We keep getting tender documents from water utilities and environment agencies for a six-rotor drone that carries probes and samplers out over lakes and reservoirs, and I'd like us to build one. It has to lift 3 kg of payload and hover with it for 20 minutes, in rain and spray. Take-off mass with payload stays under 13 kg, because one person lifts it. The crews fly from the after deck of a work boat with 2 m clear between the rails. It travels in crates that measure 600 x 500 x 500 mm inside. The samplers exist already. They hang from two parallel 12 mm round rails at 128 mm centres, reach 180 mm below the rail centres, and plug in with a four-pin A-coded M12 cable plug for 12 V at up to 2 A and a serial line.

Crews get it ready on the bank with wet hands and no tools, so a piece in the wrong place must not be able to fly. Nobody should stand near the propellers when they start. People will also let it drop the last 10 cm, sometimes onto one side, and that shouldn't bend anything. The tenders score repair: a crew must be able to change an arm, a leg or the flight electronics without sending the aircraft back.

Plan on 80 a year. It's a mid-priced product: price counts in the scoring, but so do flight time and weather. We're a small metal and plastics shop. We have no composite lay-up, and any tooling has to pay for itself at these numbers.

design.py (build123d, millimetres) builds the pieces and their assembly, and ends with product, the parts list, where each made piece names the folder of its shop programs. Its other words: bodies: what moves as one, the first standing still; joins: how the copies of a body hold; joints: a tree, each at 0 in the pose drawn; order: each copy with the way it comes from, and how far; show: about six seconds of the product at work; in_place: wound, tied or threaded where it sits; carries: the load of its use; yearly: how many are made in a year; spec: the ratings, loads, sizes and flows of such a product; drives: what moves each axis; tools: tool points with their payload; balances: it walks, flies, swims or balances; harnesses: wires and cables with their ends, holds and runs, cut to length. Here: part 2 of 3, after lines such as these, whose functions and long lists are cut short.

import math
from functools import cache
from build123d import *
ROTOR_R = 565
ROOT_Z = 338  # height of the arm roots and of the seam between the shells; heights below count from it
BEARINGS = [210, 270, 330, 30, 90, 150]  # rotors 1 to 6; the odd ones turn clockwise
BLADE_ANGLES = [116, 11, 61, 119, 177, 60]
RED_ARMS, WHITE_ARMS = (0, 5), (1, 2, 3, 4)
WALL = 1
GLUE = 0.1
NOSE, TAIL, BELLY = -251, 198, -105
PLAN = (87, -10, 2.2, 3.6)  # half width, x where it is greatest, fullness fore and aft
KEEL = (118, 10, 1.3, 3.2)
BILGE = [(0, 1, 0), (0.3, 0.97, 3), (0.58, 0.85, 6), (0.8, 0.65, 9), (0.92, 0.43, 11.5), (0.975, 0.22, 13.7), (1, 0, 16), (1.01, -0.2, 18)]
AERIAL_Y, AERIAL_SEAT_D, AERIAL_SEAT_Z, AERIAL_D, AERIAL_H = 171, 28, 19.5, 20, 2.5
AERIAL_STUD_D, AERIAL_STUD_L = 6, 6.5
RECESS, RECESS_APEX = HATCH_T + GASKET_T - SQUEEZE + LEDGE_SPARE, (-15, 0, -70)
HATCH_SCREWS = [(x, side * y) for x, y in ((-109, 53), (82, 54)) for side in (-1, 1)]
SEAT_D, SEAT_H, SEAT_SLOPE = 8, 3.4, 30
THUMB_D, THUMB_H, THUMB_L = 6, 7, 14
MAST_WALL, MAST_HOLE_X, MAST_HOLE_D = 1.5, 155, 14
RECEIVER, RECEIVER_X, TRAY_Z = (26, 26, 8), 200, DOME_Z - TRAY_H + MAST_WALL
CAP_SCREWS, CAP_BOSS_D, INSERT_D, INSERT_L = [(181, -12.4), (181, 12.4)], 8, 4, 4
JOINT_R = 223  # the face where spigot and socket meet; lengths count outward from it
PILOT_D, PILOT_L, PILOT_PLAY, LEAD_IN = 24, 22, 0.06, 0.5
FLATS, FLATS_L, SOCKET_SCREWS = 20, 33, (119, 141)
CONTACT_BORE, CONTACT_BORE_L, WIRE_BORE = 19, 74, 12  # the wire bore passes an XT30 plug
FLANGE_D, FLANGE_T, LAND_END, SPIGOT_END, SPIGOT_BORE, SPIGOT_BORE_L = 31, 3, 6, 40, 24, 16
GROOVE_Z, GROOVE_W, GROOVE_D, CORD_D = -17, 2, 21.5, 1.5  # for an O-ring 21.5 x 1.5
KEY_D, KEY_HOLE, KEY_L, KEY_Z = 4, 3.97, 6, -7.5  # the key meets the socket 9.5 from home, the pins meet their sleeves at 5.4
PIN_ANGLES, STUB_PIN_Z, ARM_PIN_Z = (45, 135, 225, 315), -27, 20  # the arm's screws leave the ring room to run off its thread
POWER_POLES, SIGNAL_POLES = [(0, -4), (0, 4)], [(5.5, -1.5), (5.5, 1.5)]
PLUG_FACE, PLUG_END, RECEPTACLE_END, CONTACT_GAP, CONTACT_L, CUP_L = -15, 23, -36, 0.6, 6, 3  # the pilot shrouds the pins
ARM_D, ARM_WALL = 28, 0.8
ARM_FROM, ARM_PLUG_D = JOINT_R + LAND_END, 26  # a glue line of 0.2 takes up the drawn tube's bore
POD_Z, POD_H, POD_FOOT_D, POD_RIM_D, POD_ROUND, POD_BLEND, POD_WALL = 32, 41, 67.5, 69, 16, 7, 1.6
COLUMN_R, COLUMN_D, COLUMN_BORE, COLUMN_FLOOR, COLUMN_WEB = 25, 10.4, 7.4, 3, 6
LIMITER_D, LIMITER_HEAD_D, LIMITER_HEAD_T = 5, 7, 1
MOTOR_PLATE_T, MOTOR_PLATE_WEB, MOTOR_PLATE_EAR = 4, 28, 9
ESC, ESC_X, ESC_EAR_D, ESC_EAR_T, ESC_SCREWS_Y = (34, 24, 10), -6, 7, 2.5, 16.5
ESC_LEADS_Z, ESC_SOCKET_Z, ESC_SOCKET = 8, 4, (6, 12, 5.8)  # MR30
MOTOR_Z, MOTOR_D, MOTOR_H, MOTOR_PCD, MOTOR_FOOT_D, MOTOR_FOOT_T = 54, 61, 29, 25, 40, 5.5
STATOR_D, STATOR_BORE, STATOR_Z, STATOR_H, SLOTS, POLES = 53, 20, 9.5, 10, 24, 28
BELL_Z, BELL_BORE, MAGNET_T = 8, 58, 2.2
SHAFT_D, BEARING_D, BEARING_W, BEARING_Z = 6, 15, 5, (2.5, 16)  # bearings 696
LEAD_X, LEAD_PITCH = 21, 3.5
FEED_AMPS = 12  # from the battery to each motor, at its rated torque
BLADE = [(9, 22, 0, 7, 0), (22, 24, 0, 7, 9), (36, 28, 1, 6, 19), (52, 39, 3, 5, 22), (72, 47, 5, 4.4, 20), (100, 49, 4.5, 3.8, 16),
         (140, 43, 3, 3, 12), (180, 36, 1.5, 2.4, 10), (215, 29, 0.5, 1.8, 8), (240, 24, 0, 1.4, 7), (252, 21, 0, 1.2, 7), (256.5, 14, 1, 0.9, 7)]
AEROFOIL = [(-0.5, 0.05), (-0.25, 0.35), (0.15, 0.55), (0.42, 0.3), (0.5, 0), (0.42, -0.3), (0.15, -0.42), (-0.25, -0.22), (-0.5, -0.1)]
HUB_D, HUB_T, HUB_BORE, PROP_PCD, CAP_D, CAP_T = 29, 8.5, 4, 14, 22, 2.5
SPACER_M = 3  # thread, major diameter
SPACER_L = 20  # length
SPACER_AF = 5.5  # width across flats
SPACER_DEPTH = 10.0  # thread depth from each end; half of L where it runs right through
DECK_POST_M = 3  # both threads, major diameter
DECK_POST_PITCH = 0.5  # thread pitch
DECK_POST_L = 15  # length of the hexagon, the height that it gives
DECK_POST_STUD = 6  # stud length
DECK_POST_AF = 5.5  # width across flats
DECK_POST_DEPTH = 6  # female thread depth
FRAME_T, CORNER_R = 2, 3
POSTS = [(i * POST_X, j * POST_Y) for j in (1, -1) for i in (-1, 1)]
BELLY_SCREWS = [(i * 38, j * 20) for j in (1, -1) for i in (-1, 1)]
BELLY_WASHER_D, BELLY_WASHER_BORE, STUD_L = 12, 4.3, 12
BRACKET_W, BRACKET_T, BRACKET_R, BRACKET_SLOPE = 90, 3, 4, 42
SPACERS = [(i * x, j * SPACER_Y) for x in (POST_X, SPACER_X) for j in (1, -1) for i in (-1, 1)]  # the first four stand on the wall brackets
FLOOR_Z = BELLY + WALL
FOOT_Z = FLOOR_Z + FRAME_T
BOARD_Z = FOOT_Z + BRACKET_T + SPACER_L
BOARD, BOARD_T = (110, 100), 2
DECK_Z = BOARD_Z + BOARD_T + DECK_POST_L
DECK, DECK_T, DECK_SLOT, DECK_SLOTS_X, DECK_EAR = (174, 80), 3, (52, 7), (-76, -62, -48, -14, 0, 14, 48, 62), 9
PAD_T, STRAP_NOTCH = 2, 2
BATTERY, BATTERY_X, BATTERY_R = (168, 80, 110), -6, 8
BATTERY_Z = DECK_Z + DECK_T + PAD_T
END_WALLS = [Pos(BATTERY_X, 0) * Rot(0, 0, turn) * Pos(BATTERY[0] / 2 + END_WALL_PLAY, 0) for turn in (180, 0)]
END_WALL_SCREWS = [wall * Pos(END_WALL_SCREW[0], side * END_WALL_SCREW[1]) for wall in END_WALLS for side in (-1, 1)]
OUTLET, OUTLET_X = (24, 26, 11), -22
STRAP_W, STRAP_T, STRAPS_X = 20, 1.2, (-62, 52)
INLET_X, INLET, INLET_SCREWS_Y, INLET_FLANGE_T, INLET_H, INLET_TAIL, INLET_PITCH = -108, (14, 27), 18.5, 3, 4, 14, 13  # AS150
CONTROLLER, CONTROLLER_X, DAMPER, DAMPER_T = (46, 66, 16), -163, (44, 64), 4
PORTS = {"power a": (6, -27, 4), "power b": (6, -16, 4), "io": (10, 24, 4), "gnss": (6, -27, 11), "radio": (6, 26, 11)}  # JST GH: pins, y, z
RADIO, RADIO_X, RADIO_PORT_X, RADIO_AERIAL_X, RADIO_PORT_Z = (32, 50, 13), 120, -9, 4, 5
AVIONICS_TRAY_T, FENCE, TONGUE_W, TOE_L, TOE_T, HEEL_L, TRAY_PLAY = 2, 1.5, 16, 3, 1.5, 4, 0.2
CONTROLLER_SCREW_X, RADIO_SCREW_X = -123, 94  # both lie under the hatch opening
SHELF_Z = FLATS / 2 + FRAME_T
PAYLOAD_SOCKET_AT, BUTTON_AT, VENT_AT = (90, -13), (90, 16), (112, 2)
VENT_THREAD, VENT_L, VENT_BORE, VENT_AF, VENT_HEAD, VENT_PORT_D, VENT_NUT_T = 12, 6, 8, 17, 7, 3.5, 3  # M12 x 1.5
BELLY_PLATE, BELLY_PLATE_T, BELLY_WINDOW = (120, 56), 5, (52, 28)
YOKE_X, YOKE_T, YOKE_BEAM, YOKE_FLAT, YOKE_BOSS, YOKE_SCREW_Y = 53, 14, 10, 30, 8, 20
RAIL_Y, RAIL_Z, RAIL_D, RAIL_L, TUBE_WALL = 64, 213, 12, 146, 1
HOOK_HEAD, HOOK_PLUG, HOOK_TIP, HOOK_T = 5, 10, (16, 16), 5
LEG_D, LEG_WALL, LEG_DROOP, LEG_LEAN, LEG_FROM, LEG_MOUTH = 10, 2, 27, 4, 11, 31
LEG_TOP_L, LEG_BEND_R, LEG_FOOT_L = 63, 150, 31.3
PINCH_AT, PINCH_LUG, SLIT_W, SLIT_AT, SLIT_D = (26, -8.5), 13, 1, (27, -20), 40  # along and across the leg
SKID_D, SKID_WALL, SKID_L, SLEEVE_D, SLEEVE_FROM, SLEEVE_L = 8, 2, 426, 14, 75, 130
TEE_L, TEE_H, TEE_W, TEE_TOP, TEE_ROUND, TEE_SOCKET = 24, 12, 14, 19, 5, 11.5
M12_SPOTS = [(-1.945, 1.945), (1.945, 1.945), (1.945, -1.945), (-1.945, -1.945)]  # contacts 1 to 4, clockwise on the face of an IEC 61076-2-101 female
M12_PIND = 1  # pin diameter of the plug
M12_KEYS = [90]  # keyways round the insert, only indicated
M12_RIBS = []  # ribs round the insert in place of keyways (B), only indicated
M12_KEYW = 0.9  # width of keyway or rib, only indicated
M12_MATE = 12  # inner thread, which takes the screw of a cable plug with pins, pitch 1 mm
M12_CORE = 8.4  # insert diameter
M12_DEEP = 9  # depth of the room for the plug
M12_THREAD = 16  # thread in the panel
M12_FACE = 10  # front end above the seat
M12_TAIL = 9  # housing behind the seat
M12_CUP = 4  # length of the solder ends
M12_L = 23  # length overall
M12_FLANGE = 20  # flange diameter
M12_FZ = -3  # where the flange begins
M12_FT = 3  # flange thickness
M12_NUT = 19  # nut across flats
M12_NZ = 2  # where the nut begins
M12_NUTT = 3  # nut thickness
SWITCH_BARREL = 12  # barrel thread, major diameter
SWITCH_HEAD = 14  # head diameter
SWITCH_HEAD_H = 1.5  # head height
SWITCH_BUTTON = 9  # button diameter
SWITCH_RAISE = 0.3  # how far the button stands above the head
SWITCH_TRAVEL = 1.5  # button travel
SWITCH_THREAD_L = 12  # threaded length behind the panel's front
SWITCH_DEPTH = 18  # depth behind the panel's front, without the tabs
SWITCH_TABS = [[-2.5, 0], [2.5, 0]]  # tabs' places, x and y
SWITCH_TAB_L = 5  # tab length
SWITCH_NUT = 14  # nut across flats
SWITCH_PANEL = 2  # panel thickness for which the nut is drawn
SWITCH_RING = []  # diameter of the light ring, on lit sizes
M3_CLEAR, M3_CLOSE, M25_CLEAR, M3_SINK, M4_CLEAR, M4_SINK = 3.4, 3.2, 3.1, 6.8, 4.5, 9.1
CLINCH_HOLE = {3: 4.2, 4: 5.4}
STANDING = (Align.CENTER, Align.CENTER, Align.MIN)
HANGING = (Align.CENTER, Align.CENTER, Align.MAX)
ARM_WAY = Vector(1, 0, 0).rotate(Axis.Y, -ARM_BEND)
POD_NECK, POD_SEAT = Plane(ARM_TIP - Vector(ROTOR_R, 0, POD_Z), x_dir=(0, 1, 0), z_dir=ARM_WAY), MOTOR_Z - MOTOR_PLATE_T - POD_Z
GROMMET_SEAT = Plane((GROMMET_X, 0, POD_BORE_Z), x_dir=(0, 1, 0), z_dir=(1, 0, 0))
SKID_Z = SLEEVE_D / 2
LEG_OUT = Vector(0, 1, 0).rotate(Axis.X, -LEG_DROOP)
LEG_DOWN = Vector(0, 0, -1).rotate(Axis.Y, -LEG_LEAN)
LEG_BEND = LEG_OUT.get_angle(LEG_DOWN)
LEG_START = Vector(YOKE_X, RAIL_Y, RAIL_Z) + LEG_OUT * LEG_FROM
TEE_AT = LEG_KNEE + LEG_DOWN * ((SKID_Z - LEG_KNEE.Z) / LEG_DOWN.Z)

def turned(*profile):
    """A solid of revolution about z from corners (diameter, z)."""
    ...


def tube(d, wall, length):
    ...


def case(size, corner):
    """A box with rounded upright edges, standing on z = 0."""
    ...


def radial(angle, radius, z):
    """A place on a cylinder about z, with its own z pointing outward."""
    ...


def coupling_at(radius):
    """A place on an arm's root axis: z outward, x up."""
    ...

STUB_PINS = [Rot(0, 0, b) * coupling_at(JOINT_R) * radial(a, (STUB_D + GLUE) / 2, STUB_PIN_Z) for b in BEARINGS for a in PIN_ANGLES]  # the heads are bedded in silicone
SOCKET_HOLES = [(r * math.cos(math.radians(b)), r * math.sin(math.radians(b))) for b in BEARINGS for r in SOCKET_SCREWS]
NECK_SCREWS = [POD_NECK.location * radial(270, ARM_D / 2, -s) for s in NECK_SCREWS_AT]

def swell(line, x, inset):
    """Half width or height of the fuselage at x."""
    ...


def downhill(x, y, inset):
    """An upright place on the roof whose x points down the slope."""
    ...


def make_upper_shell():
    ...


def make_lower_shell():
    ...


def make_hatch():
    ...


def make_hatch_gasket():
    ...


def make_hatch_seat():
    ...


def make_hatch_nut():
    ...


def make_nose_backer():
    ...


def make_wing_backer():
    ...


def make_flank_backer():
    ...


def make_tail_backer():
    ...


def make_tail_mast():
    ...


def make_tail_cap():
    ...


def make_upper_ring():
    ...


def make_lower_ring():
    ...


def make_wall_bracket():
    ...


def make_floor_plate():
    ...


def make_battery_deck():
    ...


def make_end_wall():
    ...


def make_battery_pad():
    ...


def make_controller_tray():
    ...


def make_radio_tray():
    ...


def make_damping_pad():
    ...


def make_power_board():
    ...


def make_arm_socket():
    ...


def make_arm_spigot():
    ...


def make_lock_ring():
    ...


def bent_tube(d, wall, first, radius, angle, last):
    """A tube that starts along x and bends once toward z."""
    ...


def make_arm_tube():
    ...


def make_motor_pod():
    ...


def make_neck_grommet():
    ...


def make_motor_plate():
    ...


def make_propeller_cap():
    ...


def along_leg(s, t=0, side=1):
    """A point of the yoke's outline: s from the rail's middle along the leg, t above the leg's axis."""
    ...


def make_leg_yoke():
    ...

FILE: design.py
def make_belly_plate():
    with BuildPart() as plate:  # z = 0 lies against the belly
        with BuildSketch():
            RectangleRounded(*BELLY_PLATE, 2 * CORNER_R)
            RectangleRounded(*BELLY_WINDOW, 2 * CORNER_R, mode=Mode.SUBTRACT)
        extrude(amount=-BELLY_PLATE_T)
        with Locations(*BELLY_SCREWS):
            Hole(M4_CLEAR / 2)
        with GridLocations(2 * YOKE_X, 2 * YOKE_SCREW_Y, 2, 2):
            CounterSinkHole(M4_CLEAR / 2, M4_SINK / 2, counter_sink_angle=90)
    return plate.part


def make_leg():
    return bent_tube(LEG_D, LEG_WALL, LEG_TOP_L, LEG_BEND_R, LEG_BEND, LEG_FOOT_L)


def tee_outline():
    with BuildSketch() as outline:
        Rectangle(TEE_L, TEE_H)
        Rectangle(TEE_W, TEE_TOP, rotation=LEG_LEAN, align=(Align.CENTER, Align.MIN))
        fillet(outline.vertices().sort_by_distance((0, 0))[:2], CORNER_R)
    return outline.sketch


def make_skid_tee():
    upright = Vector(0, 1).rotate(Axis.Z, LEG_LEAN)
    with BuildPart() as tee:  # x runs along the skid, y up
        extrude(tee_outline(), amount=TEE_W / 2, both=True)
        flanks = tee.edges().filter_by(Plane.XY).filter_by(lambda e: abs((e @ 0.5).X) < TEE_L / 2 - 0.1 and (e @ 0.5).dot(upright) < TEE_TOP - 0.1)
        fillet(flanks, TEE_ROUND)
        Cylinder(SKID_D / 2 + 0.05, TEE_L, rotation=(0, 90, 0), mode=Mode.SUBTRACT)
        with BuildSketch(Plane(upright * TEE_TOP, z_dir=upright)):
            Circle((LEG_D + GLUE) / 2)
        extrude(amount=-TEE_SOCKET, mode=Mode.SUBTRACT)
        Cylinder(3 / 2, TEE_W, align=STANDING, mode=Mode.SUBTRACT)
    return tee.part


def make_skid():
    return tube(SKID_D, SKID_WALL, SKID_L)


def make_skid_sleeve():
    return tube(SLEEVE_D, (SLEEVE_D - SKID_D) / 2, SLEEVE_L)


def make_payload_rail():
    return tube(RAIL_D, TUBE_WALL, RAIL_L)


def make_rail_hook():
    with BuildPart() as hook:  # closes the rail and keeps the payload's hangers on it
        Cylinder(RAIL_D / 2, HOOK_HEAD, align=STANDING)
        fillet(hook.edges().sort_by(Axis.Z)[-1], 2)
        Cylinder(RAIL_D / 2 - TUBE_WALL - 2 * GLUE, HOOK_PLUG, align=HANGING)
        chamfer(hook.edges().sort_by(Axis.Z)[0], LEAD_IN)
        with BuildSketch(Plane.XZ):
            SlotArc(Edge.make_line((0, HOOK_HEAD - 2), HOOK_TIP), HOOK_T)
        extrude(amount=HOOK_T / 2, both=True)
    return hook.part


def make_motor_base():
    low, high = BEARING_Z
    with BuildPart() as base:
        add(turned((BEARING_D, 0), (MOTOR_FOOT_D, 0), (MOTOR_FOOT_D, MOTOR_FOOT_T), (STATOR_BORE, MOTOR_FOOT_T), (STATOR_BORE, high + BEARING_W),
                   (BEARING_D, high + BEARING_W), (BEARING_D, high), (BEARING_D - 2, high), (BEARING_D - 2, low + BEARING_W), (BEARING_D, low + BEARING_W)))
        with Locations((LEAD_X, 0)):
            Box(5, 3 * LEAD_PITCH + 1, MOTOR_FOOT_T, align=(Align.MAX, Align.CENTER, Align.MIN))
        with PolarLocations(MOTOR_PCD / 2, 4, 45):
            Hole(3 / 2)
    return base.part


@cache
def make_motor_stator():
    with BuildPart() as stator:
        with BuildSketch(Plane.XY.offset(STATOR_Z)):
            Circle(STATOR_D / 2)
            Circle(STATOR_BORE / 2, mode=Mode.SUBTRACT)
            with PolarLocations(STATOR_D / 2, SLOTS):
                Polygon((-10, -1), (-1.2, -2.2), (-1, -0.7), (1, -0.7), (1, 0.7), (-1, 0.7), (-1.2, 2.2), (-10, 1), align=None, mode=Mode.SUBTRACT)
        extrude(amount=STATOR_H)
    return stator.part


def make_motor_winding():
    with BuildPart() as winding:
        with Locations((0, 0, STATOR_Z + STATOR_H / 2)), PolarLocations(STATOR_D / 2 - 5.5, SLOTS, 180 / SLOTS):
            Box(8, 4.4, STATOR_H + 4)
            Box(8, 2.5, STATOR_H, mode=Mode.SUBTRACT)
    return winding.part


def make_motor_bell():
    roof = MOTOR_H - 6
    with BuildPart() as bell:
        add(turned((BELL_BORE, BELL_Z), (MOTOR_D, BELL_Z), (MOTOR_D, roof + 2), (MOTOR_D - 4, roof + 3.5), (CAP_D + 2, MOTOR_H - 1.5), (CAP_D + 2, MOTOR_H),
                   (SHAFT_D, MOTOR_H), (SHAFT_D, BEARING_Z[1] + BEARING_W), (SHAFT_D + 2.5, BEARING_Z[1] + BEARING_W), (SHAFT_D + 2.5, roof - 1),
                   (CAP_D, roof - 1), (CAP_D + 4, roof + 2), (BELL_BORE, roof + 1)))
        with BuildSketch(Plane.XY.offset(roof)) as vents:
            with PolarLocations(21, 6):
                Polygon((-6, -4.5), (5.5, -10), (5.5, 10), (-6, 4.5), align=None)
            fillet(vents.vertices(), 2)
        extrude(amount=MOTOR_H - roof, mode=Mode.SUBTRACT)
        with PolarLocations(PROP_PCD / 2, 4):
            Hole(3 / 2)
    return bell.part


def make_motor_magnets():
    with BuildPart() as magnets:
        with BuildSketch(Plane.XY.offset(STATOR_Z)):
            Circle(BELL_BORE / 2)
            Circle(BELL_BORE / 2 - MAGNET_T, mode=Mode.SUBTRACT)
            with PolarLocations(BELL_BORE / 2, POLES):
                Rectangle(3 * MAGNET_T, 1.2, mode=Mode.SUBTRACT)
        extrude(amount=STATOR_H)
    return magnets.part


def make_motor_shaft():
    low, top = BEARING_Z[0], MOTOR_H + HUB_T + CAP_T - 0.5
    return turned((0, 0.6), (SHAFT_D, 0.6), (SHAFT_D, low - 0.75), (5, low - 0.75), (5, low), (SHAFT_D, low), (SHAFT_D, MOTOR_H),
                  (HUB_BORE, MOTOR_H), (HUB_BORE, top - LEAD_IN), (HUB_BORE - 2 * LEAD_IN, top), (0, top))


def make_motor_circlip():
    with BuildPart() as clip:  # DIN 6799, size 5
        Cylinder(11 / 2, 0.7, align=HANGING)
        Hole(5 / 2)
        Box(11, 4.1, 2, align=(Align.MIN, Align.CENTER, Align.CENTER), mode=Mode.SUBTRACT)
    return clip.part


def make_bearing_outer():
    return turned((9, 0.3), (12.5, 0.3), (12.5, 0), (BEARING_D, 0), (BEARING_D, BEARING_W), (12.5, BEARING_W), (12.5, BEARING_W - 0.3), (9, BEARING_W - 0.3))


def make_bearing_inner():
    return turned((SHAFT_D, 0), (8.9, 0), (8.9, BEARING_W), (SHAFT_D, BEARING_W))


def make_propeller(hand):
    """Two blades and a hub in one piece; hand 1 turns anticlockwise seen from above, -1 clockwise."""
    with BuildPart() as propeller:
        for radius, chord, shift, thickness, pitch in BLADE:
            section = [Vector(hand * chord * u, thickness * v).rotate(Axis.Z, hand * pitch) - Vector(hand * shift, 0) for u, v in AEROFOIL]
            with BuildSketch(Plane.YZ.offset(radius)):
                with BuildLine():
                    Spline(*section)
                    Line(section[-1], section[0])
                make_face()
        add(loft().rotate(Axis.Z, 180))
        Cylinder(HUB_D / 2, HUB_T)
        Hole(HUB_BORE / 2 + 0.02)
        with PolarLocations(PROP_PCD / 2, 4, 45):
            Hole(M3_CLOSE / 2)
    return propeller.part


# ================================================================ bought: electrics
def contact_insert(front, back, pin_z):
    """The insulator of a coupling contact; the tips of the four radial screws hold it in its bore."""
    with BuildPart() as insert:
        with BuildSketch(Plane.XY.offset(front)):
            Circle(CONTACT_BORE / 2 - 0.05)
            add(poles(5, 2), mode=Mode.SUBTRACT)
        extrude(amount=back - front)
        with Locations(*[radial(a, CONTACT_BORE / 2, pin_z) for a in PIN_ANGLES]):
            Cylinder(2.6 / 2, 6, mode=Mode.SUBTRACT)
    return insert.part


def poles(power_d, signal_d, z=0):
    with BuildSketch(Plane.XY.offset(z)) as pattern:
        with Locations(*POWER_POLES):
            Circle(power_d / 2)
        with Locations(*SIGNAL_POLES):
            Circle(signal_d / 2)
    return pattern.sketch


def make_plug_insert():
    return contact_insert(PLUG_FACE, PLUG_END, ARM_PIN_Z)


def make_receptacle_insert():
    floor = -PILOT_L - CONTACT_GAP
    with BuildPart() as insert:
        add(contact_insert(floor, RECEPTACLE_END, STUB_PIN_Z))
        with BuildSketch(Plane.XY.offset(floor)):  # the nose that enters the spigot
            Circle(CONTACT_BORE / 2 - 0.3)
            add(poles(5, 2), mode=Mode.SUBTRACT)
        extrude(amount=PILOT_L + PLUG_FACE)
        chamfer(insert.faces().sort_by(Axis.Z)[-1].outer_wire().edges(), LEAD_IN)
    return insert.part


def make_plug_contacts():
    with BuildPart() as pins:
        extrude(poles(5, 2, PLUG_FACE), amount=PLUG_END + CUP_L - PLUG_FACE)
        extrude(poles(3.5, 1, PLUG_FACE), amount=-CONTACT_L)
    return pins.part


def make_receptacle_contacts():
    mouth = PLUG_FACE - CONTACT_GAP
    with BuildPart() as sleeves:
        extrude(poles(5, 2, mouth), amount=RECEPTACLE_END - CUP_L - mouth)
        extrude(poles(3.5, 1, mouth), amount=-CONTACT_L - 1, mode=Mode.SUBTRACT)
    return sleeves.part


def make_speed_controller():
    with BuildPart() as controller:  # its ears draw it against the motor plate, on heat-conducting paste
        add(case(ESC, 2))
        with BuildSketch(Plane.XY.offset(ESC[2])):
            SlotCenterToCenter(2 * ESC_SCREWS_Y, ESC_EAR_D, rotation=90)
            with GridLocations(0, 2 * ESC_SCREWS_Y, 1, 2):
                Circle(M3_CLOSE / 2, mode=Mode.SUBTRACT)
        extrude(amount=-ESC_EAR_T)
        with Locations((ESC[0] / 2, 0, ESC_SOCKET_Z)):
            Box(*ESC_SOCKET, align=(Align.MAX, Align.CENTER, Align.CENTER), mode=Mode.SUBTRACT)
    return controller.part


def gh_mouth(pins):
    """The opening of a JST GH socket in a face that looks along x."""
    with BuildPart() as mouth:
        Box(6.6, 1.25 * pins + 1.7, 4.6)
    return mouth.part


def make_flight_controller():
    with BuildPart() as controller:
        add(case(CONTROLLER, 2))
        chamfer(controller.edges().group_by(Axis.Z)[-1], 1)
        add([Pos(CONTROLLER[0] / 2, y, z) * gh_mouth(pins) for pins, y, z in PORTS.values()], mode=Mode.SUBTRACT)
    return controller.part


def make_radio():
    with BuildPart() as radio:
        add(case(RADIO, 2))
        with Locations((0, 0, RADIO[2])), GridLocations(0, 5, 1, 9):
            Box(RADIO[0], 2.5, 5, mode=Mode.SUBTRACT)
        add(Pos(RADIO_PORT_X, RADIO[1] / 2, RADIO_PORT_Z) * Rot(0, 0, 90) * gh_mouth(6), mode=Mode.SUBTRACT)
        with Locations((RADIO_AERIAL_X, 0, RADIO_PORT_Z)):
            Cylinder(1, RADIO[1] + 2.4, rotation=(90, 0, 0))  # a U.FL socket on each side
    return radio.part


def make_satellite_receiver():
    with BuildPart() as receiver:
        add(case(RECEIVER, 2))
        with Locations((0, 0, RECEIVER[2])):
            Box(22, 22, 4, align=STANDING)
    return receiver.part


def make_aerial():
    with BuildPart() as aerial:
        Cylinder(AERIAL_D / 2, AERIAL_H, align=STANDING)
        fillet(aerial.edges().sort_by(Axis.Z)[-1], 1.5)
        Cylinder(AERIAL_STUD_D / 2, AERIAL_STUD_L, align=HANGING)
    return aerial.part


def make_battery():
    with BuildPart() as battery:
        add(case(BATTERY, BATTERY_R))
        fillet(battery.edges().group_by(Axis.Z)[-1], CORNER_R)
        with Locations((OUTLET_X - BATTERY_X, 0, BATTERY[2])):
            Box(*OUTLET, align=STANDING)
    return battery.part


def make_battery_strap():
    notch, flank, foot = DECK[1] / 2 - STRAP_NOTCH, BATTERY[1] / 2, BATTERY_Z - DECK_Z
    half = [(notch, 0), (notch, DECK_T), (flank, foot), (flank, foot + BATTERY[2])]
    with BuildPart() as strap:
        with BuildSketch(Plane.YZ) as loop:
            Polygon(*half, *[(-y, z) for y, z in reversed(half)], align=None)
            inside = fillet(loop.vertices().group_by(Axis.Y)[-1], CORNER_R)
            offset(amount=STRAP_T)
            add(inside, mode=Mode.SUBTRACT)
        extrude(amount=STRAP_W / 2, both=True)
    return strap.part


def make_battery_inlet():
    with BuildPart() as inlet:  # z = 0 is the underside of its flange
        with BuildSketch():
            RectangleRounded(INLET[0], 2 * INLET_SCREWS_Y + 8, CORNER_R)
            with GridLocations(0, 2 * INLET_SCREWS_Y, 1, 2):
                Circle(M3_CLOSE / 2, mode=Mode.SUBTRACT)
        extrude(amount=INLET_FLANGE_T)
        with BuildSketch(Plane.XY.offset(-INLET_TAIL)):
            RectangleRounded(*INLET, 1)
        extrude(amount=INLET_TAIL + INLET_H)
    return inlet.part


def make_breather():
    with BuildPart() as plug:  # the barometer's way to the outside air; the mesh behind its ports is left out
        with BuildSketch():
            RegularPolygon(VENT_AF / 2, 6, major_radius=False, rotation=30)
        extrude(amount=-VENT_HEAD)
        Cylinder(VENT_THREAD / 2, VENT_L, align=STANDING)
        with Locations((0, 0, 1.5 - VENT_HEAD)):
            Cylinder(VENT_BORE / 2, VENT_HEAD + VENT_L, align=STANDING, mode=Mode.SUBTRACT)
        with Locations(*[radial(angle, 0, -3) for angle in (0, 60, 120)]):
            Cylinder(VENT_PORT_D / 2, 2 * VENT_AF, mode=Mode.SUBTRACT)
    return plug.part


def make_breather_nut():
    with BuildPart() as nut:
        with BuildSketch():
            RegularPolygon(VENT_AF / 2, 6, major_radius=False, rotation=30)
            Circle(VENT_THREAD / 2, mode=Mode.SUBTRACT)
        extrude(amount=VENT_NUT_T)
    return nut.part


def make_m12_shell():
    with BuildPart() as shell:
        with Locations((0, 0, -M12_TAIL)):
            Cylinder(M12_THREAD / 2, M12_TAIL + M12_FACE, align=(Align.CENTER, Align.CENTER, Align.MIN))
        with Locations((0, 0, M12_FZ)):
            Cylinder(M12_FLANGE / 2, M12_FT, align=(Align.CENTER, Align.CENTER, Align.MIN))
        chamfer(shell.faces().sort_by(Axis.Z)[-1].edges(), 0.4)
        Cylinder(M12_MATE / 2, 3 * M12_L, mode=Mode.SUBTRACT)
    return shell.part


def make_m12_insert():
    with BuildPart() as insert:
        with Locations((0, 0, -M12_TAIL)):
            Cylinder(M12_MATE / 2 - 0.03, M12_TAIL + M12_FACE - M12_DEEP, align=(Align.CENTER, Align.CENTER, Align.MIN))
            Cylinder(M12_CORE / 2, M12_TAIL + M12_FACE - 0.5, align=(Align.CENTER, Align.CENTER, Align.MIN))
        for turn in M12_KEYS:  # keyways of the coding
            with Locations(Location((0, 0, M12_FACE), (0, 0, turn)) * Location((M12_CORE / 2, 0, 0))):
                Box(0.7, M12_KEYW, 2 * M12_DEEP, mode=Mode.SUBTRACT)
        for turn in M12_RIBS:  # coding B has a rib instead, so that no A plug enters
            with Locations(Location((0, 0, M12_FACE - 0.5 - M12_DEEP / 2), (0, 0, turn)) * Location((M12_CORE / 2, 0, 0))):
                Box(1.2, M12_KEYW, M12_DEEP)
        with Locations(*M12_SPOTS):
            Cylinder(M12_PIND / 2 + 0.23, 3 * M12_L, mode=Mode.SUBTRACT)
    return insert.part


def make_m12_contacts():
    with BuildPart() as contacts:
        with BuildSketch(Plane.XY.offset(-M12_TAIL - M12_CUP)):
            with Locations(*M12_SPOTS):
                Circle(M12_PIND / 2 + 0.2)
        extrude(amount=M12_L - 0.8)
        for z, depth in ((M12_FACE - 0.8, -M12_DEEP), (-M12_TAIL - M12_CUP, M12_CUP - 0.8)):  # for the plug's pins, and for the solder
            with BuildSketch(Plane.XY.offset(z)):
                with Locations(*M12_SPOTS):
                    Circle(M12_PIND / 2 + 0.02)
            extrude(amount=depth, mode=Mode.SUBTRACT)
    return contacts.part


def make_m12_nut():
    with BuildPart() as nut:
        with BuildSketch(Plane.XY.offset(M12_NZ)):
            RegularPolygon(M12_NUT / 2, 6, major_radius=False)
            Circle(M12_THREAD / 2 + 0.04, mode=Mode.SUBTRACT)
        extrude(amount=M12_NUTT)
    return nut.part


def make_switch_body():
    with BuildPart() as body:
        with Locations((0, 0, SWITCH_HEAD_H / 2)):
            Cylinder(SWITCH_HEAD / 2, SWITCH_HEAD_H)
        chamfer(body.edges().sort_by(Axis.Z)[-1], 0.8)
        with Locations((0, 0, -SWITCH_THREAD_L / 2)):
            Cylinder(SWITCH_BARREL / 2, SWITCH_THREAD_L)
        with Locations((0, 0, -SWITCH_DEPTH / 2)):
            Cylinder(SWITCH_BARREL / 2 - 1, SWITCH_DEPTH)  # plastic switch block
        with Locations(*[(x, y, -SWITCH_DEPTH - SWITCH_TAB_L / 2) for x, y in SWITCH_TABS]):
            Box(0.5, 2.2 if SWITCH_BARREL < 14 else 2.8, SWITCH_TAB_L)
        with Locations(*[Location((x, y, -SWITCH_DEPTH - SWITCH_TAB_L + 2), (0, 90, 0)) for x, y in SWITCH_TABS]):
            Cylinder(0.6, 1, mode=Mode.SUBTRACT)
        for ring in SWITCH_RING:  # light ring round the button
            with Locations((0, 0, SWITCH_HEAD_H)):
                Cylinder(ring / 2, 0.5, mode=Mode.SUBTRACT)
        with Locations((0, 0, SWITCH_HEAD_H - 2.6 - SWITCH_TRAVEL)):
            Cylinder(SWITCH_BUTTON / 2 + 0.1, 9, align=(Align.CENTER, Align.CENTER, Align.MIN), mode=Mode.SUBTRACT)
    return body.part


def make_switch_button():
    with BuildPart() as button:
        with Locations((0, 0, SWITCH_HEAD_H - 2.5)):
            Cylinder(SWITCH_BUTTON / 2, 2.5 + SWITCH_RAISE, align=(Align.CENTER, Align.CENTER, Align.MIN))
        fillet(button.edges().sort_by(Axis.Z)[-1], 0.25)
    return button.part


def make_switch_nut():
    with BuildPart() as nut:
        with BuildSketch(Plane.XY.offset(-SWITCH_PANEL)):
            RegularPolygon(SWITCH_NUT / 2, 6, major_radius=False)
            Circle(SWITCH_BARREL / 2 + 0.04, mode=Mode.SUBTRACT)
        extrude(amount=-3)
    return nut.part


# ================================================================ bought: fasteners
def socket_screw(d, length, head, key):
    """A screw with the given head outline (diameter, z) and a hexagon socket."""
    top = head[-1][1]
    with BuildPart() as screw:
        add(turned((0, -length), (0.76 * d, -length), (d, 0.12 * d - length), *head, (0, top)))
        with BuildSketch(Plane.XY.offset(top)):
            RegularPolygon(key / 2, 6, major_radius=False)
        extrude(amount=-0.4 * d, mode=Mode.SUBTRACT)
    return screw.part


def make_button_screw(d, length):
    across, high, key = {2.5: (4.7, 1.4, 1.5), 3: (5.7, 1.65, 2)}[d]  # ISO 7380
    return socket_screw(d, length, [(d, 0), (across, 0), (across, 0.15 * high), (0.8 * across, 0.65 * high), (0.45 * across, high)], key)


def make_cap_screw(d, length):
    across, key = {3: (5.5, 2.5), 4: (7, 3)}[d]  # ISO 4762
    return socket_screw(d, length, [(d, 0), (across, 0), (across, 0.9 * d), (across - 0.5, d)], key)


def make_sunk_screw(d, length):
    return socket_screw(d, length, [(d, -0.62 * d), (2.24 * d, 0)], {3: 2, 4: 2.5}[d])  # ISO 10642


def make_tapping_screw():
    return turned((0, -9.5), (0.6, -9.5), (2.9, -7.2), (2.9, 0), (5.5, 0), (5.5, 1.4), (3.6, 2.4), (0, 2.4))  # 2.9 x 9.5, pan head


def make_limiter():
    return turned((M3_CLOSE, -LIMITER_HEAD_T), (LIMITER_HEAD_D, -LIMITER_HEAD_T), (LIMITER_HEAD_D, 0), (LIMITER_D, 0), (LIMITER_D, COLUMN_FLOOR), (M3_CLOSE, COLUMN_FLOOR))


def make_belly_washer():
    return tube(BELLY_WASHER_D, (BELLY_WASHER_D - BELLY_WASHER_BORE) / 2, WALL)  # lies in the skin's hole, so that the screw clamps metal only


def make_clinch_stud():
    return turned((0, 0), (3, 0), (3, STUD_L - 0.35), (2.3, STUD_L), (0, STUD_L))


def make_set_screw():
    return socket_screw(3, 3, [(3, 0)], 1.5)  # ISO 4026


def make_thumb_screw():
    with BuildPart() as screw:
        add(socket_screw(3, THUMB_L, [(3, 0), (THUMB_D + 1, 0), (THUMB_D + 1, 1.5), (THUMB_D - 1, 2.5), (THUMB_D, 3.5), (THUMB_D, THUMB_H - 0.5), (THUMB_D - 1, THUMB_H)], 2))
        with Locations((0, 0, 2.6)), PolarLocations(THUMB_D / 2 + 0.2, 10):
            Cylinder(0.5, THUMB_H, align=STANDING, mode=Mode.SUBTRACT)
    return screw.part


def make_spacer_standoff():
    up = (Align.CENTER, Align.CENTER, Align.MIN)
    with BuildPart() as standoff:
        Cylinder(0.59 * SPACER_AF, SPACER_L, align=up)
        chamfer(standoff.edges().filter_by(GeomType.CIRCLE), 0.08 * SPACER_AF)  # turned ends, which cut the hexagon's corners
        with BuildSketch():
            RegularPolygon(SPACER_AF / 2, 6, major_radius=False, rotation=30)
        extrude(amount=SPACER_L, mode=Mode.INTERSECT)
        with Locations((0, 0, 0), (0, 0, SPACER_L - SPACER_DEPTH)):
            Cylinder(SPACER_M / 2, SPACER_DEPTH, align=up, mode=Mode.SUBTRACT)  # threads, at their major diameter
    return standoff.part


def make_deck_post_standoff():
    up, down = (Align.CENTER, Align.CENTER, Align.MIN), (Align.CENTER, Align.CENTER, Align.MAX)
    with BuildPart() as standoff:
        Cylinder(0.59 * DECK_POST_AF, DECK_POST_L, align=up)
        chamfer(standoff.edges().filter_by(GeomType.CIRCLE), 0.08 * DECK_POST_AF)  # turned ends, which cut the hexagon's corners
        with BuildSketch():
            RegularPolygon(DECK_POST_AF / 2, 6, major_radius=False, rotation=30)
        extrude(amount=DECK_POST_L, mode=Mode.INTERSECT)
        with Locations((0, 0, DECK_POST_L)):
            Cylinder(DECK_POST_M / 2, DECK_POST_DEPTH, align=down, mode=Mode.SUBTRACT)  # female thread, at its major diameter
        Cylinder(DECK_POST_M / 2 - 0.65 * DECK_POST_PITCH, 1.5 * DECK_POST_PITCH, align=down)  # undercut
        with Locations((0, 0, -1.5 * DECK_POST_PITCH)):
            Cylinder(DECK_POST_M / 2, DECK_POST_STUD - 1.5 * DECK_POST_PITCH, align=down)  # stud
        chamfer(standoff.edges().group_by(Axis.Z)[0], 0.6 * DECK_POST_PITCH)
    return standoff.part


def make_clinch_nut(d):
    across, high = {3: (6.3, 1.5), 4: (7.9, 2)}[d]
    return turned((d, -0.9), (CLINCH_HOLE[d], -0.9), (CLINCH_HOLE[d], 0), (across, 0), (across, high), (d, high))


def make_heat_set_insert():
    return turned((3, -INSERT_L), (INSERT_D, -INSERT_L), (INSERT_D, 0), (3, 0))


def make_key_pin():
    with BuildPart() as pin:
        Cylinder(KEY_D / 2, KEY_L, align=STANDING)
        chamfer(pin.edges().filter_by(GeomType.CIRCLE), KEY_D / 10)
    return pin.part


def make_o_ring(bore):
    with BuildPart() as ring:
        Torus((bore + CORD_D) / 2, CORD_D / 2)
    return ring.part


# ================================================================ where the copies stand
BODY, FLIP = Pos(0, 0, ROOT_Z), Rot(180, 0, 0)
ARMS = [BODY * Rot(0, 0, bearing) for bearing in BEARINGS]
# The anticlockwise couplings have their key underneath: an arm of the other hand would only go in with its motor hanging down
COUPLINGS = [arm * coupling_at(JOINT_R) * Rot(0, 0, 180 * (k % 2)) for k, arm in enumerate(ARMS)]
PODS = [arm * Pos(ROTOR_R, 0, POD_Z) for arm in ARMS]
MOTORS = [arm * Pos(ROTOR_R, 0, MOTOR_Z) for arm in ARMS]
ESCS = [motor * Pos(ESC_X, 0, -MOTOR_PLATE_T - ESC[2]) for motor in MOTORS]
ROTORS = [motor * Rot(0, 0, blade - bearing + 45) for motor, blade, bearing in zip(MOTORS, BLADE_ANGLES, BEARINGS)]
PROPELLERS = [rotor * Pos(0, 0, MOTOR_H + HUB_T / 2) * Rot(0, 0, -45) for rotor in ROTORS]
ARM_PINS = [coupling * radial(a, ARM_D / 2, ARM_PIN_Z) for coupling in COUPLINGS for a in PIN_ANGLES]
CONTROLLER_PLACE, RADIO_PLACE = BODY * Pos(CONTROLLER_X, 0, SHELF_Z + AVIONICS_TRAY_T + DAMPER_T), BODY * Pos(RADIO_X, 0, SHELF_Z + AVIONICS_TRAY_T)
RECEIVER_PLACE = BODY * Pos(RECEIVER_X, 0, TRAY_Z)
PAYLOAD_SOCKET, ARMING_SWITCH = BODY * Pos(*PAYLOAD_SOCKET_AT, FLOOR_Z) * FLIP, BODY * Pos(*BUTTON_AT, BELLY) * FLIP
CORNERS = [(i, j) for j in (-1, 1) for i in (-1, 1)]  # fore or aft, left or right
QUARTERS = [Rot(0, 0, 90 * k) for k in range(4)]
DIAGONALS = [Rot(0, 0, 45) * quarter for quarter in QUARTERS]


def to_corner(vector, i, j):
    return Vector(i * vector.X, j * vector.Y, vector.Z)


LEGS = [Plane(to_corner(LEG_START, i, j), x_dir=to_corner(LEG_OUT, i, j), z_dir=to_corner(LEG_DOWN - LEG_OUT * LEG_DOWN.dot(LEG_OUT), i, j)).location for i, j in CORNERS]
TEES = [Plane(to_corner(TEE_AT, i, j), x_dir=(i, 0, 0), z_dir=(0, -i, 0)).location for i, j in CORNERS]
YOKES = [Plane((i * YOKE_X, 0, RAIL_Z), x_dir=(0, i, 0), z_dir=(i, 0, 0)).location for i in (-1, 1)]

if __name__ == "__main__":
    arm_socket, arm_spigot, lock_ring, key_pin = make_arm_socket(), make_arm_spigot(), make_lock_ring(), make_key_pin()
    o_ring, brake_ring, neck_grommet = make_o_ring(GROOVE_D), make_o_ring(FLANGE_D), make_neck_grommet()
    plug_insert, plug_contacts = make_plug_insert(), make_plug_contacts()
    receptacle_insert, receptacle_contacts = make_receptacle_insert(), make_receptacle_contacts()
    arm_tube, motor_pod, motor_plate, speed_controller = make_arm_tube(), make_motor_pod(), make_motor_plate(), make_speed_controller()
    motor_base, motor_stator, motor_winding, motor_bell = make_motor_base(), make_motor_stator(), make_motor_winding(), make_motor_bell()
    motor_magnets, motor_shaft, motor_circlip = make_motor_magnets(), make_motor_shaft(), make_motor_circlip()
    bearing_outer, bearing_inner = make_bearing_outer(), make_bearing_inner()
    clockwise, anticlockwise, propeller_cap = make_propeller(-1), make_propeller(1), make_propeller_cap()
    hatch_seat, hatch_nut, thumb_screw, aerial = make_hatch_seat(), make_hatch_nut(), make_thumb_screw(), make_aerial()
    wall_bracket, battery_strap, end_wall, tapping_screw = make_wall_bracket(), make_battery_strap(), make_end_wall(), make_tapping_screw()
    clinch_nut, belly_nut, clinch_stud, belly_washer = make_clinch_nut(3), make_clinch_nut(4), make_clinch_stud(), make_belly_washer()
    wing_backer, flank_backer, limiter = make_wing_backer(), make_flank_backer(), make_limiter()
    standoff, deck_post = make_spacer_standoff(), make_deck_post_standoff()

    leg_yoke, leg, skid_tee, skid, skid_sleeve = make_leg_yoke(), make_leg(), make_skid_tee(), make_skid(), make_skid_sleeve()
    payload_rail, rail_hook, set_screw, heat_set_insert = make_payload_rail(), make_rail_hook(), make_set_screw(), make_heat_set_insert()
    button = {size: make_button_screw(*size) for size in ((2.5, 6), (2.5, 8), (3, 6), (3, 8), (3, 10), (3, 16))}
    cap = {size: make_cap_screw(*size) for size in ((3, 8), (3, 12), (4, 16))}
    sunk = {size: make_sunk_screw(*size) for size in ((3, 8), (3, 10), (4, 12))}

    assembly = Compound(children=[
        BODY * make_lower_shell(),  # Lower shell-1
        BODY * make_upper_shell(),  # Upper shell-1
        BODY * make_nose_backer(),  # Nose backer-1
        BODY * make_tail_backer(),  # Tail backer-1
        *[BODY * turn * wing_backer for turn in (Location(), FLIP)],  # Wing backer
        *[BODY * turn * flank_backer for turn in (Location(), FLIP)],  # Flank backer
        BODY * make_hatch(),  # Hatch-1
        BODY * make_hatch_gasket(),  # Hatch gasket-1
        *[BODY * downhill(x, y, -GLUE) * hatch_seat for x, y in HATCH_SCREWS],  # Hatch seat
        *[BODY * downhill(x, y, RECESS + WALL + 2 * GLUE) * hatch_nut for x, y in HATCH_SCREWS],  # Hatch nut
        *[BODY * downhill(x, y, -GLUE) * Pos(0, 0, SEAT_H) * thumb_screw for x, y in HATCH_SCREWS],  # Thumb screw
        BODY * make_tail_mast(),  # Tail mast-1
        BODY * make_tail_cap(),  # Tail cap-1
        *[BODY * Pos(x, y, TRAY_Z) * FLIP * heat_set_insert for x, y in CAP_SCREWS],  # Heat-set insert
        *[BODY * Pos(x, y, TRAY_Z - MAST_WALL) * FLIP * button[3, 6] for x, y in CAP_SCREWS],  # Tail screw
        RECEIVER_PLACE * make_satellite_receiver(),  # Satellite receiver-1
        *[BODY * Pos(0, side * AERIAL_Y, AERIAL_SEAT_Z) * aerial for side in (-1, 1)],  # Aerial

        BODY * Pos(0, 0, FLATS / 2) * make_upper_ring(),  # Upper ring-1
        BODY * Pos(0, 0, -SHELF_Z) * make_lower_ring(),  # Lower ring-1
        *[BODY * Pos(x, y, -FLATS / 2) * standoff for x, y in SPACERS],  # Ring spacer
        *[BODY * Pos(x, y, SHELF_Z) * button[3, 6] for x, y in SOCKET_HOLES + SPACERS],  # Ring screw
        *[BODY * Pos(x, y, -SHELF_Z) * FLIP * button[3, 6] for x, y in SOCKET_HOLES + SPACERS[4:]],  # Ring screw
        *[BODY * Rot(0, 0, turn) * wall_bracket for turn in (0, 180)],  # Wall bracket
        *[BODY * Pos(x, y, FOOT_Z + BRACKET_T) * belly_nut for x, y in BELLY_SCREWS],  # Belly nut
        *[BODY * Pos(x, y, -SHELF_Z - BRACKET_T) * FLIP * button[3, 10] for x, y in SPACERS[:4]],  # Bracket screw
        BODY * Pos(0, 0, FLOOR_Z) * make_floor_plate(),  # Floor plate-1
        *[BODY * Pos(x, y, FLOOR_Z) * clinch_stud for x, y in POSTS],  # Floor stud
        *[BODY * Pos(x, y, FOOT_Z + BRACKET_T) * standoff for x, y in POSTS],  # Board post
        BODY * Pos(0, 0, BOARD_Z) * make_power_board(),  # Power board-1
        *[BODY * Pos(x, y, BOARD_Z + BOARD_T) * deck_post for x, y in POSTS],  # Deck post
        BODY * Pos(0, 0, DECK_Z) * make_battery_deck(),  # Battery deck-1
        *[BODY * Pos(x, y, DECK_Z + DECK_T) * sunk[3, 8] for x, y in POSTS],  # Deck screw
        *[BODY * Pos(0, 0, DECK_Z + DECK_T) * place * end_wall for place in END_WALLS],  # End wall
        *[BODY * Pos(0, 0, DECK_Z) * place * FLIP * tapping_screw for place in END_WALL_SCREWS],  # End wall screw
        BODY * Pos(0, 0, DECK_Z + DECK_T) * make_battery_pad(),  # Battery pad-1
        BODY * Pos(BATTERY_X, 0, BATTERY_Z) * make_battery(),  # Battery-1
        *[BODY * Pos(x, 0, DECK_Z) * battery_strap for x in STRAPS_X],  # Battery strap
        BODY * Pos(INLET_X, 0, SHELF_Z) * make_battery_inlet(),  # Battery inlet-1
        *[BODY * Pos(INLET_X, side * INLET_SCREWS_Y, FLATS / 2) * FLIP * clinch_nut for side in (-1, 1)],  # Clinch nut
        *[BODY * Pos(x, 0, FLATS / 2) * FLIP * clinch_nut for x in (CONTROLLER_SCREW_X, RADIO_SCREW_X)],  # Clinch nut
        *[BODY * Pos(INLET_X, side * INLET_SCREWS_Y, SHELF_Z + INLET_FLANGE_T) * button[3, 8] for side in (-1, 1)],  # Inlet screw
        BODY * Pos(CONTROLLER_X, 0, SHELF_Z) * make_controller_tray(),  # Controller tray-1
        BODY * Pos(RADIO_X, 0, SHELF_Z) * Rot(0, 0, 180) * make_radio_tray(),  # Radio tray-1
        *[BODY * Pos(x, 0, SHELF_Z + AVIONICS_TRAY_T) * button[3, 6] for x in (CONTROLLER_SCREW_X, RADIO_SCREW_X)],  # Tray screw
        CONTROLLER_PLACE * Pos(0, 0, -DAMPER_T) * make_damping_pad(),  # Damping pad-1
        CONTROLLER_PLACE * make_flight_controller(),  # Flight controller-1
        RADIO_PLACE * make_radio(),  # Radio-1
        PAYLOAD_SOCKET * make_m12_shell(),  # Payload socket-1
        PAYLOAD_SOCKET * make_m12_insert(),  # Payload socket insert-1
        PAYLOAD_SOCKET * make_m12_contacts(),  # Payload socket contacts-1
        PAYLOAD_SOCKET * Pos(0, 0, WALL - M12_NZ) * make_m12_nut(),  # Payload socket nut-1
        ARMING_SWITCH * make_switch_body(),  # Arming switch-1
        ARMING_SWITCH * make_switch_button(),  # Arming button-1
        ARMING_SWITCH * Pos(0, 0, SWITCH_PANEL - WALL) * make_switch_nut(),  # Arming switch nut-1
        BODY * Pos(*VENT_AT, BELLY) * make_breather(),  # Breather-1
        BODY * Pos(*VENT_AT, FLOOR_Z) * make_breather_nut(),  # Breather nut-1

        *[place * arm_socket for place in COUPLINGS],  # Arm socket
        *[place * receptacle_insert for place in COUPLINGS],  # Receptacle insert
        *[place * receptacle_contacts for place in COUPLINGS],  # Receptacle contacts
        *[BODY * place * button[2.5, 8] for place in STUB_PINS],  # Stub screw
        *[place * arm_spigot for place in COUPLINGS],  # Arm spigot
        *[place * plug_insert for place in COUPLINGS],  # Plug insert
        *[place * plug_contacts for place in COUPLINGS],  # Plug contacts
        *[place * Pos(0, 0, FLANGE_T) * lock_ring for place in COUPLINGS],  # Lock ring
        *[place * radial(0, CONTACT_BORE / 2, KEY_Z) * key_pin for place in COUPLINGS],  # Key pin
        *[place * Pos(0, 0, GROOVE_Z) * o_ring for place in COUPLINGS],  # O-ring
        *[place * Pos(0, 0, FLANGE_T / 2) * brake_ring for place in COUPLINGS],  # Friction O-ring
        *[place * button[2.5, 6] for place in ARM_PINS],  # Arm screw
        *[ARMS[k] * Pos(ARM_FROM, 0, 0) * arm_tube for k in RED_ARMS],  # Red arm
        *[ARMS[k] * Pos(ARM_FROM, 0, 0) * arm_tube for k in WHITE_ARMS],  # White arm
        *[PODS[k] * motor_pod for k in RED_ARMS],  # Red pod
        *[PODS[k] * motor_pod for k in WHITE_ARMS],  # White pod
        *[pod * place * Pos(0, 0, (ARM_PLUG_D - ARM_D) / 2 - 2 * GLUE) * heat_set_insert for pod in PODS for place in NECK_SCREWS],  # Neck insert
        *[pod * place * button[3, 6] for pod in PODS for place in NECK_SCREWS],  # Neck screw
        *[pod * GROMMET_SEAT.location * neck_grommet for pod in PODS],  # Neck grommet
        *[pod * turn * Pos(COLUMN_R, 0, POD_SEAT - COLUMN_FLOOR) * limiter for pod in PODS for turn in DIAGONALS],  # Compression limiter
        *[place * motor_plate for place in MOTORS],  # Motor plate
        *[place * turn * Pos(COLUMN_R, 0, -MOTOR_PLATE_T - COLUMN_FLOOR - LIMITER_HEAD_T) * FLIP * cap[3, 8] for place in MOTORS for turn in DIAGONALS],  # Pod screw
        *[place * turn * Pos(MOTOR_PCD / 2, 0, -MOTOR_PLATE_T) * FLIP * sunk[3, 10] for place in MOTORS for turn in DIAGONALS],  # Motor screw
        *[place * speed_controller for place in ESCS],  # Speed controller
        *[place * Pos(0, side * ESC_SCREWS_Y, ESC[2] - ESC_EAR_T) * FLIP * button[3, 6] for place in ESCS for side in (-1, 1)],  # Controller screw
        *[place * motor_base for place in MOTORS],  # Motor base
        *[place * motor_stator for place in MOTORS],  # Motor stator
        *[place * motor_winding for place in MOTORS],  # Motor winding
        *[place * Pos(0, 0, z) * bearing_outer for place in MOTORS for z in BEARING_Z],  # Bearing outer ring
        *[place * Pos(0, 0, z) * bearing_inner for place in ROTORS for z in BEARING_Z],  # Bearing inner ring
        *[place * motor_bell for place in ROTORS],  # Motor bell
        *[place * motor_magnets for place in ROTORS],  # Motor magnets
        *[place * motor_shaft for place in ROTORS],  # Motor shaft
        *[place * Pos(0, 0, BEARING_Z[0]) * motor_circlip for place in ROTORS],  # Motor circlip
        *[place * clockwise for place in PROPELLERS[0::2]],  # Clockwise propeller
        *[place * anticlockwise for place in PROPELLERS[1::2]],  # Anticlockwise propeller
        *[place * Pos(0, 0, MOTOR_H + HUB_T) * propeller_cap for place in ROTORS],  # Propeller cap
        *[place * turn * Pos(PROP_PCD / 2, 0, MOTOR_H + HUB_T + CAP_T) * button[3, 16] for place in ROTORS for turn in QUARTERS],  # Propeller screw

        BODY * Pos(0, 0, BELLY) * make_belly_plate(),  # Belly plate-1
        *[BODY * Pos(x, y, BELLY - BELLY_PLATE_T) * FLIP * cap[4, 16] for x, y in BELLY_SCREWS],  # Belly screw
        *[BODY * Pos(x, y, BELLY + WALL / 2) * belly_washer for x, y in BELLY_SCREWS],  # Belly washer
        *[place * leg_yoke for place in YOKES],  # Leg yoke
        *[BODY * Pos(i * YOKE_X, j * YOKE_SCREW_Y, BELLY) * sunk[4, 12] for i, j in CORNERS],  # Yoke screw
        *[YOKES[i > 0] * Pos(along_leg(*PINCH_AT, i * j)) * Pos(0, 0, YOKE_T / 2) * cap[3, 12] for i, j in CORNERS],  # Pinch screw
        *[Pos(0, j * RAIL_Y, RAIL_Z) * Rot(0, 90, 0) * payload_rail for j in (-1, 1)],  # Payload rail
        *[Plane((i * RAIL_L / 2, j * RAIL_Y, RAIL_Z), x_dir=(0, -j, 0), z_dir=(i, 0, 0)).location * rail_hook for i, j in CORNERS],  # Rail hook
        *[place * leg for place in LEGS],  # Leg
        *[place * skid_tee for place in TEES],  # Skid tee
        *[place * Pos(0, 0, TEE_W / 2) * set_screw for place in TEES],  # Skid screw
        *[Pos(0, j * TEE_AT.Y, SKID_Z) * Rot(0, 90, 0) * skid for j in (-1, 1)],  # Skid
        *[Pos(-SLEEVE_FROM - SLEEVE_L / 2, j * TEE_AT.Y, SKID_Z) * Rot(0, 90, 0) * skid_sleeve for j in (-1, 1)],  # Red sleeve
        *[Pos(SLEEVE_FROM + SLEEVE_L / 2, j * TEE_AT.Y, SKID_Z) * Rot(0, 90, 0) * skid_sleeve for j in (-1, 1)],  # Grey sleeve
    ])


# ================================================================ the product's tables
WHITE, RED, BLACK = "#f4f5f7 paint", "#d81e3c paint", "black anodised"
ALUMINIUM, STRONG_ALUMINIUM, SKIN = "aluminium 6061-T6", "aluminium 7075-T6", "PC"
MOTOR = "brushless outrunner motor 5310, 24 slots, 28 poles, 140 KV, 44.4 V, 800 W, with MR30 plug"
PLUG = "round connector insert 19 mm with pins and solder cups, 2 x 30 A and 2 signal poles, 60 V"
RECEPTACLE = "round connector insert 19 mm with sleeves and potted leads, 2 x 30 A and 2 signal poles, 60 V"
M12_SOCKET = "circular connector M12 A, 4 pins, panel, rear mount, 250 V, 4 A"
PUSH_BUTTON = "panel push button 12 mm, momentary, flush, 2 A"
BREATHER = "breather plug M12 x 1.5 with water-repellent mesh and locknut, IP55, 2 l/min at 1 mbar"
STANDOFF = "hexagon standoff M3 x 20, female-female, 5.5 across flats, brass"
UP, DOWN = [0, 0, 1], [0, 0, -1]


def made(folder, material, finish, **more):
    return {"folder": folder, "material": material, "finish": finish, **more}


def bought(name, material, finish, grams, **more):
    return {"bought": name, "material": material, "finish": finish, "grams": grams, **more}


def stainless(name):
    return {"bought": name, "material": "stainless steel 304", "finish": "stainless steel"}


def thread(male, d, pitch, start, end, x=0, y=0):
    return {"male": male, "d": d, "pitch": pitch, "from": [x, y, start], "to": [x, y, end]}


def tapped_circle(pcd, turns, start, end):
    return [thread(False, 3, 0.5, start, end, *list((turn * Pos(pcd / 2, 0)).position)[:2]) for turn in turns]


def copies(piece, count, lot=0):
    """The names of count copies of a piece; lot 1 gives the next count, and so on."""
    return [f"{piece}-{lot * count + n + 1}" for n in range(count)]


def painted(piece, k):
    """The red or white copy that belongs to arm k."""
    return f"Red {piece}-{RED_ARMS.index(k) + 1}" if k in RED_ARMS else f"White {piece}-{WHITE_ARMS.index(k) + 1}"


def propeller_of(k):
    return f"{'Anticlockwise' if k % 2 else 'Clockwise'} propeller-{k // 2 + 1}"


def motor_fixed(k):
    return [f"Motor {part}-{k + 1}" for part in ("base", "stator", "winding")] + copies("Bearing outer ring", 2, k)


def motor_turning(k):
    return [f"Motor {part}-{k + 1}" for part in ("bell", "magnets", "shaft", "circlip")] + copies("Bearing inner ring", 2, k)


def point(place, x, y, z):
    return list((place * Pos(x, y, z)).position)


def way(place, x, y, z):
    return list((place * Pos(x, y, z)).position - place.position)


def put(names, direction, travel):
    return {"put": [names] if isinstance(names, str) else names, "from": direction, "travel": travel}


def arm_steps(k):
    """Arm k is built aside, its drive first, and plugged into the body."""
    n, outward, inward, under = k + 1, way(ARMS[k], 1, 0, 0), way(ARMS[k], -1, 0, 0), way(PODS[k] * NECK_SCREWS[0], *UP)
    drive = [{"put": [f"Motor plate-{n}"]}, put(motor_fixed(k) + motor_turning(k), UP, 20), put(copies("Motor screw", 4, k), DOWN, 15),
             put(f"Speed controller-{n}", DOWN, 15), put(copies("Controller screw", 2, k), DOWN, 15)]
    collar = [{"put": [f"Lock ring-{n}"]}, put(f"Friction O-ring-{n}", inward, 20)]
    pod = [{"put": [painted("pod", k)]}, put(copies("Neck insert", 2, k), under, 10), put(f"Neck grommet-{n}", inward, 45),
           put(copies("Compression limiter", 4, k), DOWN, 25)]
    arm = [{"put": [f"Arm spigot-{n}"]}, put(f"Key pin-{n}", way(COUPLINGS[k], 1, 0, 0), 10), put(f"O-ring-{n}", inward, 10), put(f"@collar {n}", outward, 60),
           put(painted("arm", k), outward, 40), put(f"@pod {n}", way(ARMS[k], *ARM_WAY), 40),
           put(copies("Neck screw", 2, k), under, 12),
           put(f"@drive {n}", UP, 50), put(copies("Pod screw", 4, k), DOWN, 30), put([f"Plug insert-{n}", f"Plug contacts-{n}"], inward, 55),
           *[put(name, way(place, *UP), 12) for name, place in zip(copies("Arm screw", 4, k), ARM_PINS[4 * k:])]]
    groups = {"drive": drive, "collar": collar, "pod": pod, "arm": arm}
    return [*[{"group": f"{name} {n}", "steps": steps} for name, steps in groups.items()], put(f"@arm {n}", outward, 40)]


def skid_steps(side):
    """A skid with its tees and sleeves is built aside."""
    steps = [{"put": [f"Skid-{side + 1}"]}]
    for n, along, sleeve in ((2 * side, -1, "Red"), (2 * side + 1, 1, "Grey")):
        steps += [put(f"Skid tee-{n + 1}", [along, 0, 0], 180), put(f"Skid screw-{n + 1}", way(TEES[n], *UP), 10), put(f"{sleeve} sleeve-{side + 1}", [along, 0, 0], 150),
                  put(f"Leg-{n + 1}", list(to_corner(-LEG_DOWN, *CORNERS[n])), 20)]
    return {"group": f"skid {side + 1}", "steps": steps}


# ================================================================ wiring
FORE, AFT, ACROSS = [-1, 0, 0], [1, 0, 0], [0, 1, 0]


def inside(x, y, z):
    return point(BODY, x, y, z)


def board_end(reference, **more):
    return {"board": "Power board-1", "ref": reference, **more}


def unit_end(copy, by, place, at, out, row=ACROSS, **more):
    return {"on": copy, "by": by, "at": point(place, *at), "out": way(place, *out), "row": way(place, *row), **more}


def port_end(port):
    pins, y, z = PORTS[port]
    return unit_end("Flight controller-1", f"JST GH {pins}", CONTROLLER_PLACE, (CONTROLLER[0] / 2, y, z), AFT, keyed="label")


def insert_end(copy, by, k, z):
    pins = {str(n): point(COUPLINGS[k], x, y, z) for n, (x, y) in enumerate(POWER_POLES + SIGNAL_POLES, 1)}
    return unit_end(f"{copy}-{k + 1}", by, COUPLINGS[k], (0, 0, z), UP if z > 0 else DOWN, pins=pins)


def pin_for_pin(first, second, gauge, *cores):
    return [[net, f"{first}.{pin}", f"{second}.{pin}", f"AWG{gauge} {colour} silicone", amps] for pin, (net, colour, amps) in enumerate(cores, 1)]


def taped_to_belly(x, side, bundle):
    share_y, share_z, _ = BILGE[1]
    return {"by": "tape", "on": "Lower shell-1", "along": [1, 0, -0.3],
            "at": inside(x, side * share_y * swell(PLAN, x, WALL), 0.6 * bundle - share_z * swell(KEEL, x, WALL))}


def on_ring(x, y, bundle, along=AFT, tied=False):
    return {**({"tie": "Upper ring-1"} if tied else {"by": "tape", "on": "Upper ring-1"}), "at": inside(x, y, SHELF_Z + 0.55 * bundle), "along": along}


def battery_harnesses():
    plus_first = [0, -1, 0]  # pole 1, the plus, lies toward +y at the cells, on both sides of the inlet and on the board
    outlet = (OUTLET_X - OUTLET[0] / 2, 0, BATTERY_Z + BATTERY[2] + OUTLET[2] / 2)

    def wires(first, second):
        return [[net, f"{first}.{pin}", f"{second}.{pin}", f"10 mm2 {colour} silicone", 6 * FEED_AMPS] for pin, net, colour in ((1, "VBAT", "red"), (2, "GND", "black"))]

    return [{"name": "Battery lead", "after": "Battery strap-1", "wires": wires("cells", "plug"),
             "ends": {"cells": unit_end("Battery-1", "lead", BODY, outlet, FORE, plus_first, pitch=8),
                      "plug": unit_end("Battery inlet-1", "AS150", BODY, (INLET_X, 0, SHELF_Z + INLET_H), UP, plus_first)},
             "runs": [["cells", 88, inside(-75, 0, 63), inside(-95, 0, 63), inside(-104, 0, 59), "plug"]]},
            # Soldered and sleeved on the bench: board, lead and inlet go in and come out as one
            {"name": "Main lead", "after": "Battery inlet-1", "wires": wires("inlet", "board"),
             "ends": {"inlet": unit_end("Battery inlet-1", "solder", BODY, (INLET_X, 0, SHELF_Z - INLET_TAIL), DOWN, plus_first, pitch=INLET_PITCH), "board": board_end("J1", out=DOWN)},
             "holds": {"tape": {"by": "tape", "on": "Lower shell-1", "at": inside(-80, 0, 7 - swell(KEEL, -80, WALL)), "along": [1, 0, -0.25]}},
             "runs": [["inlet", 110, inside(INLET_X, 0, -60), "tape", 54, inside(-56, 0, -97), inside(-46, 0, -93), "board"]]}]
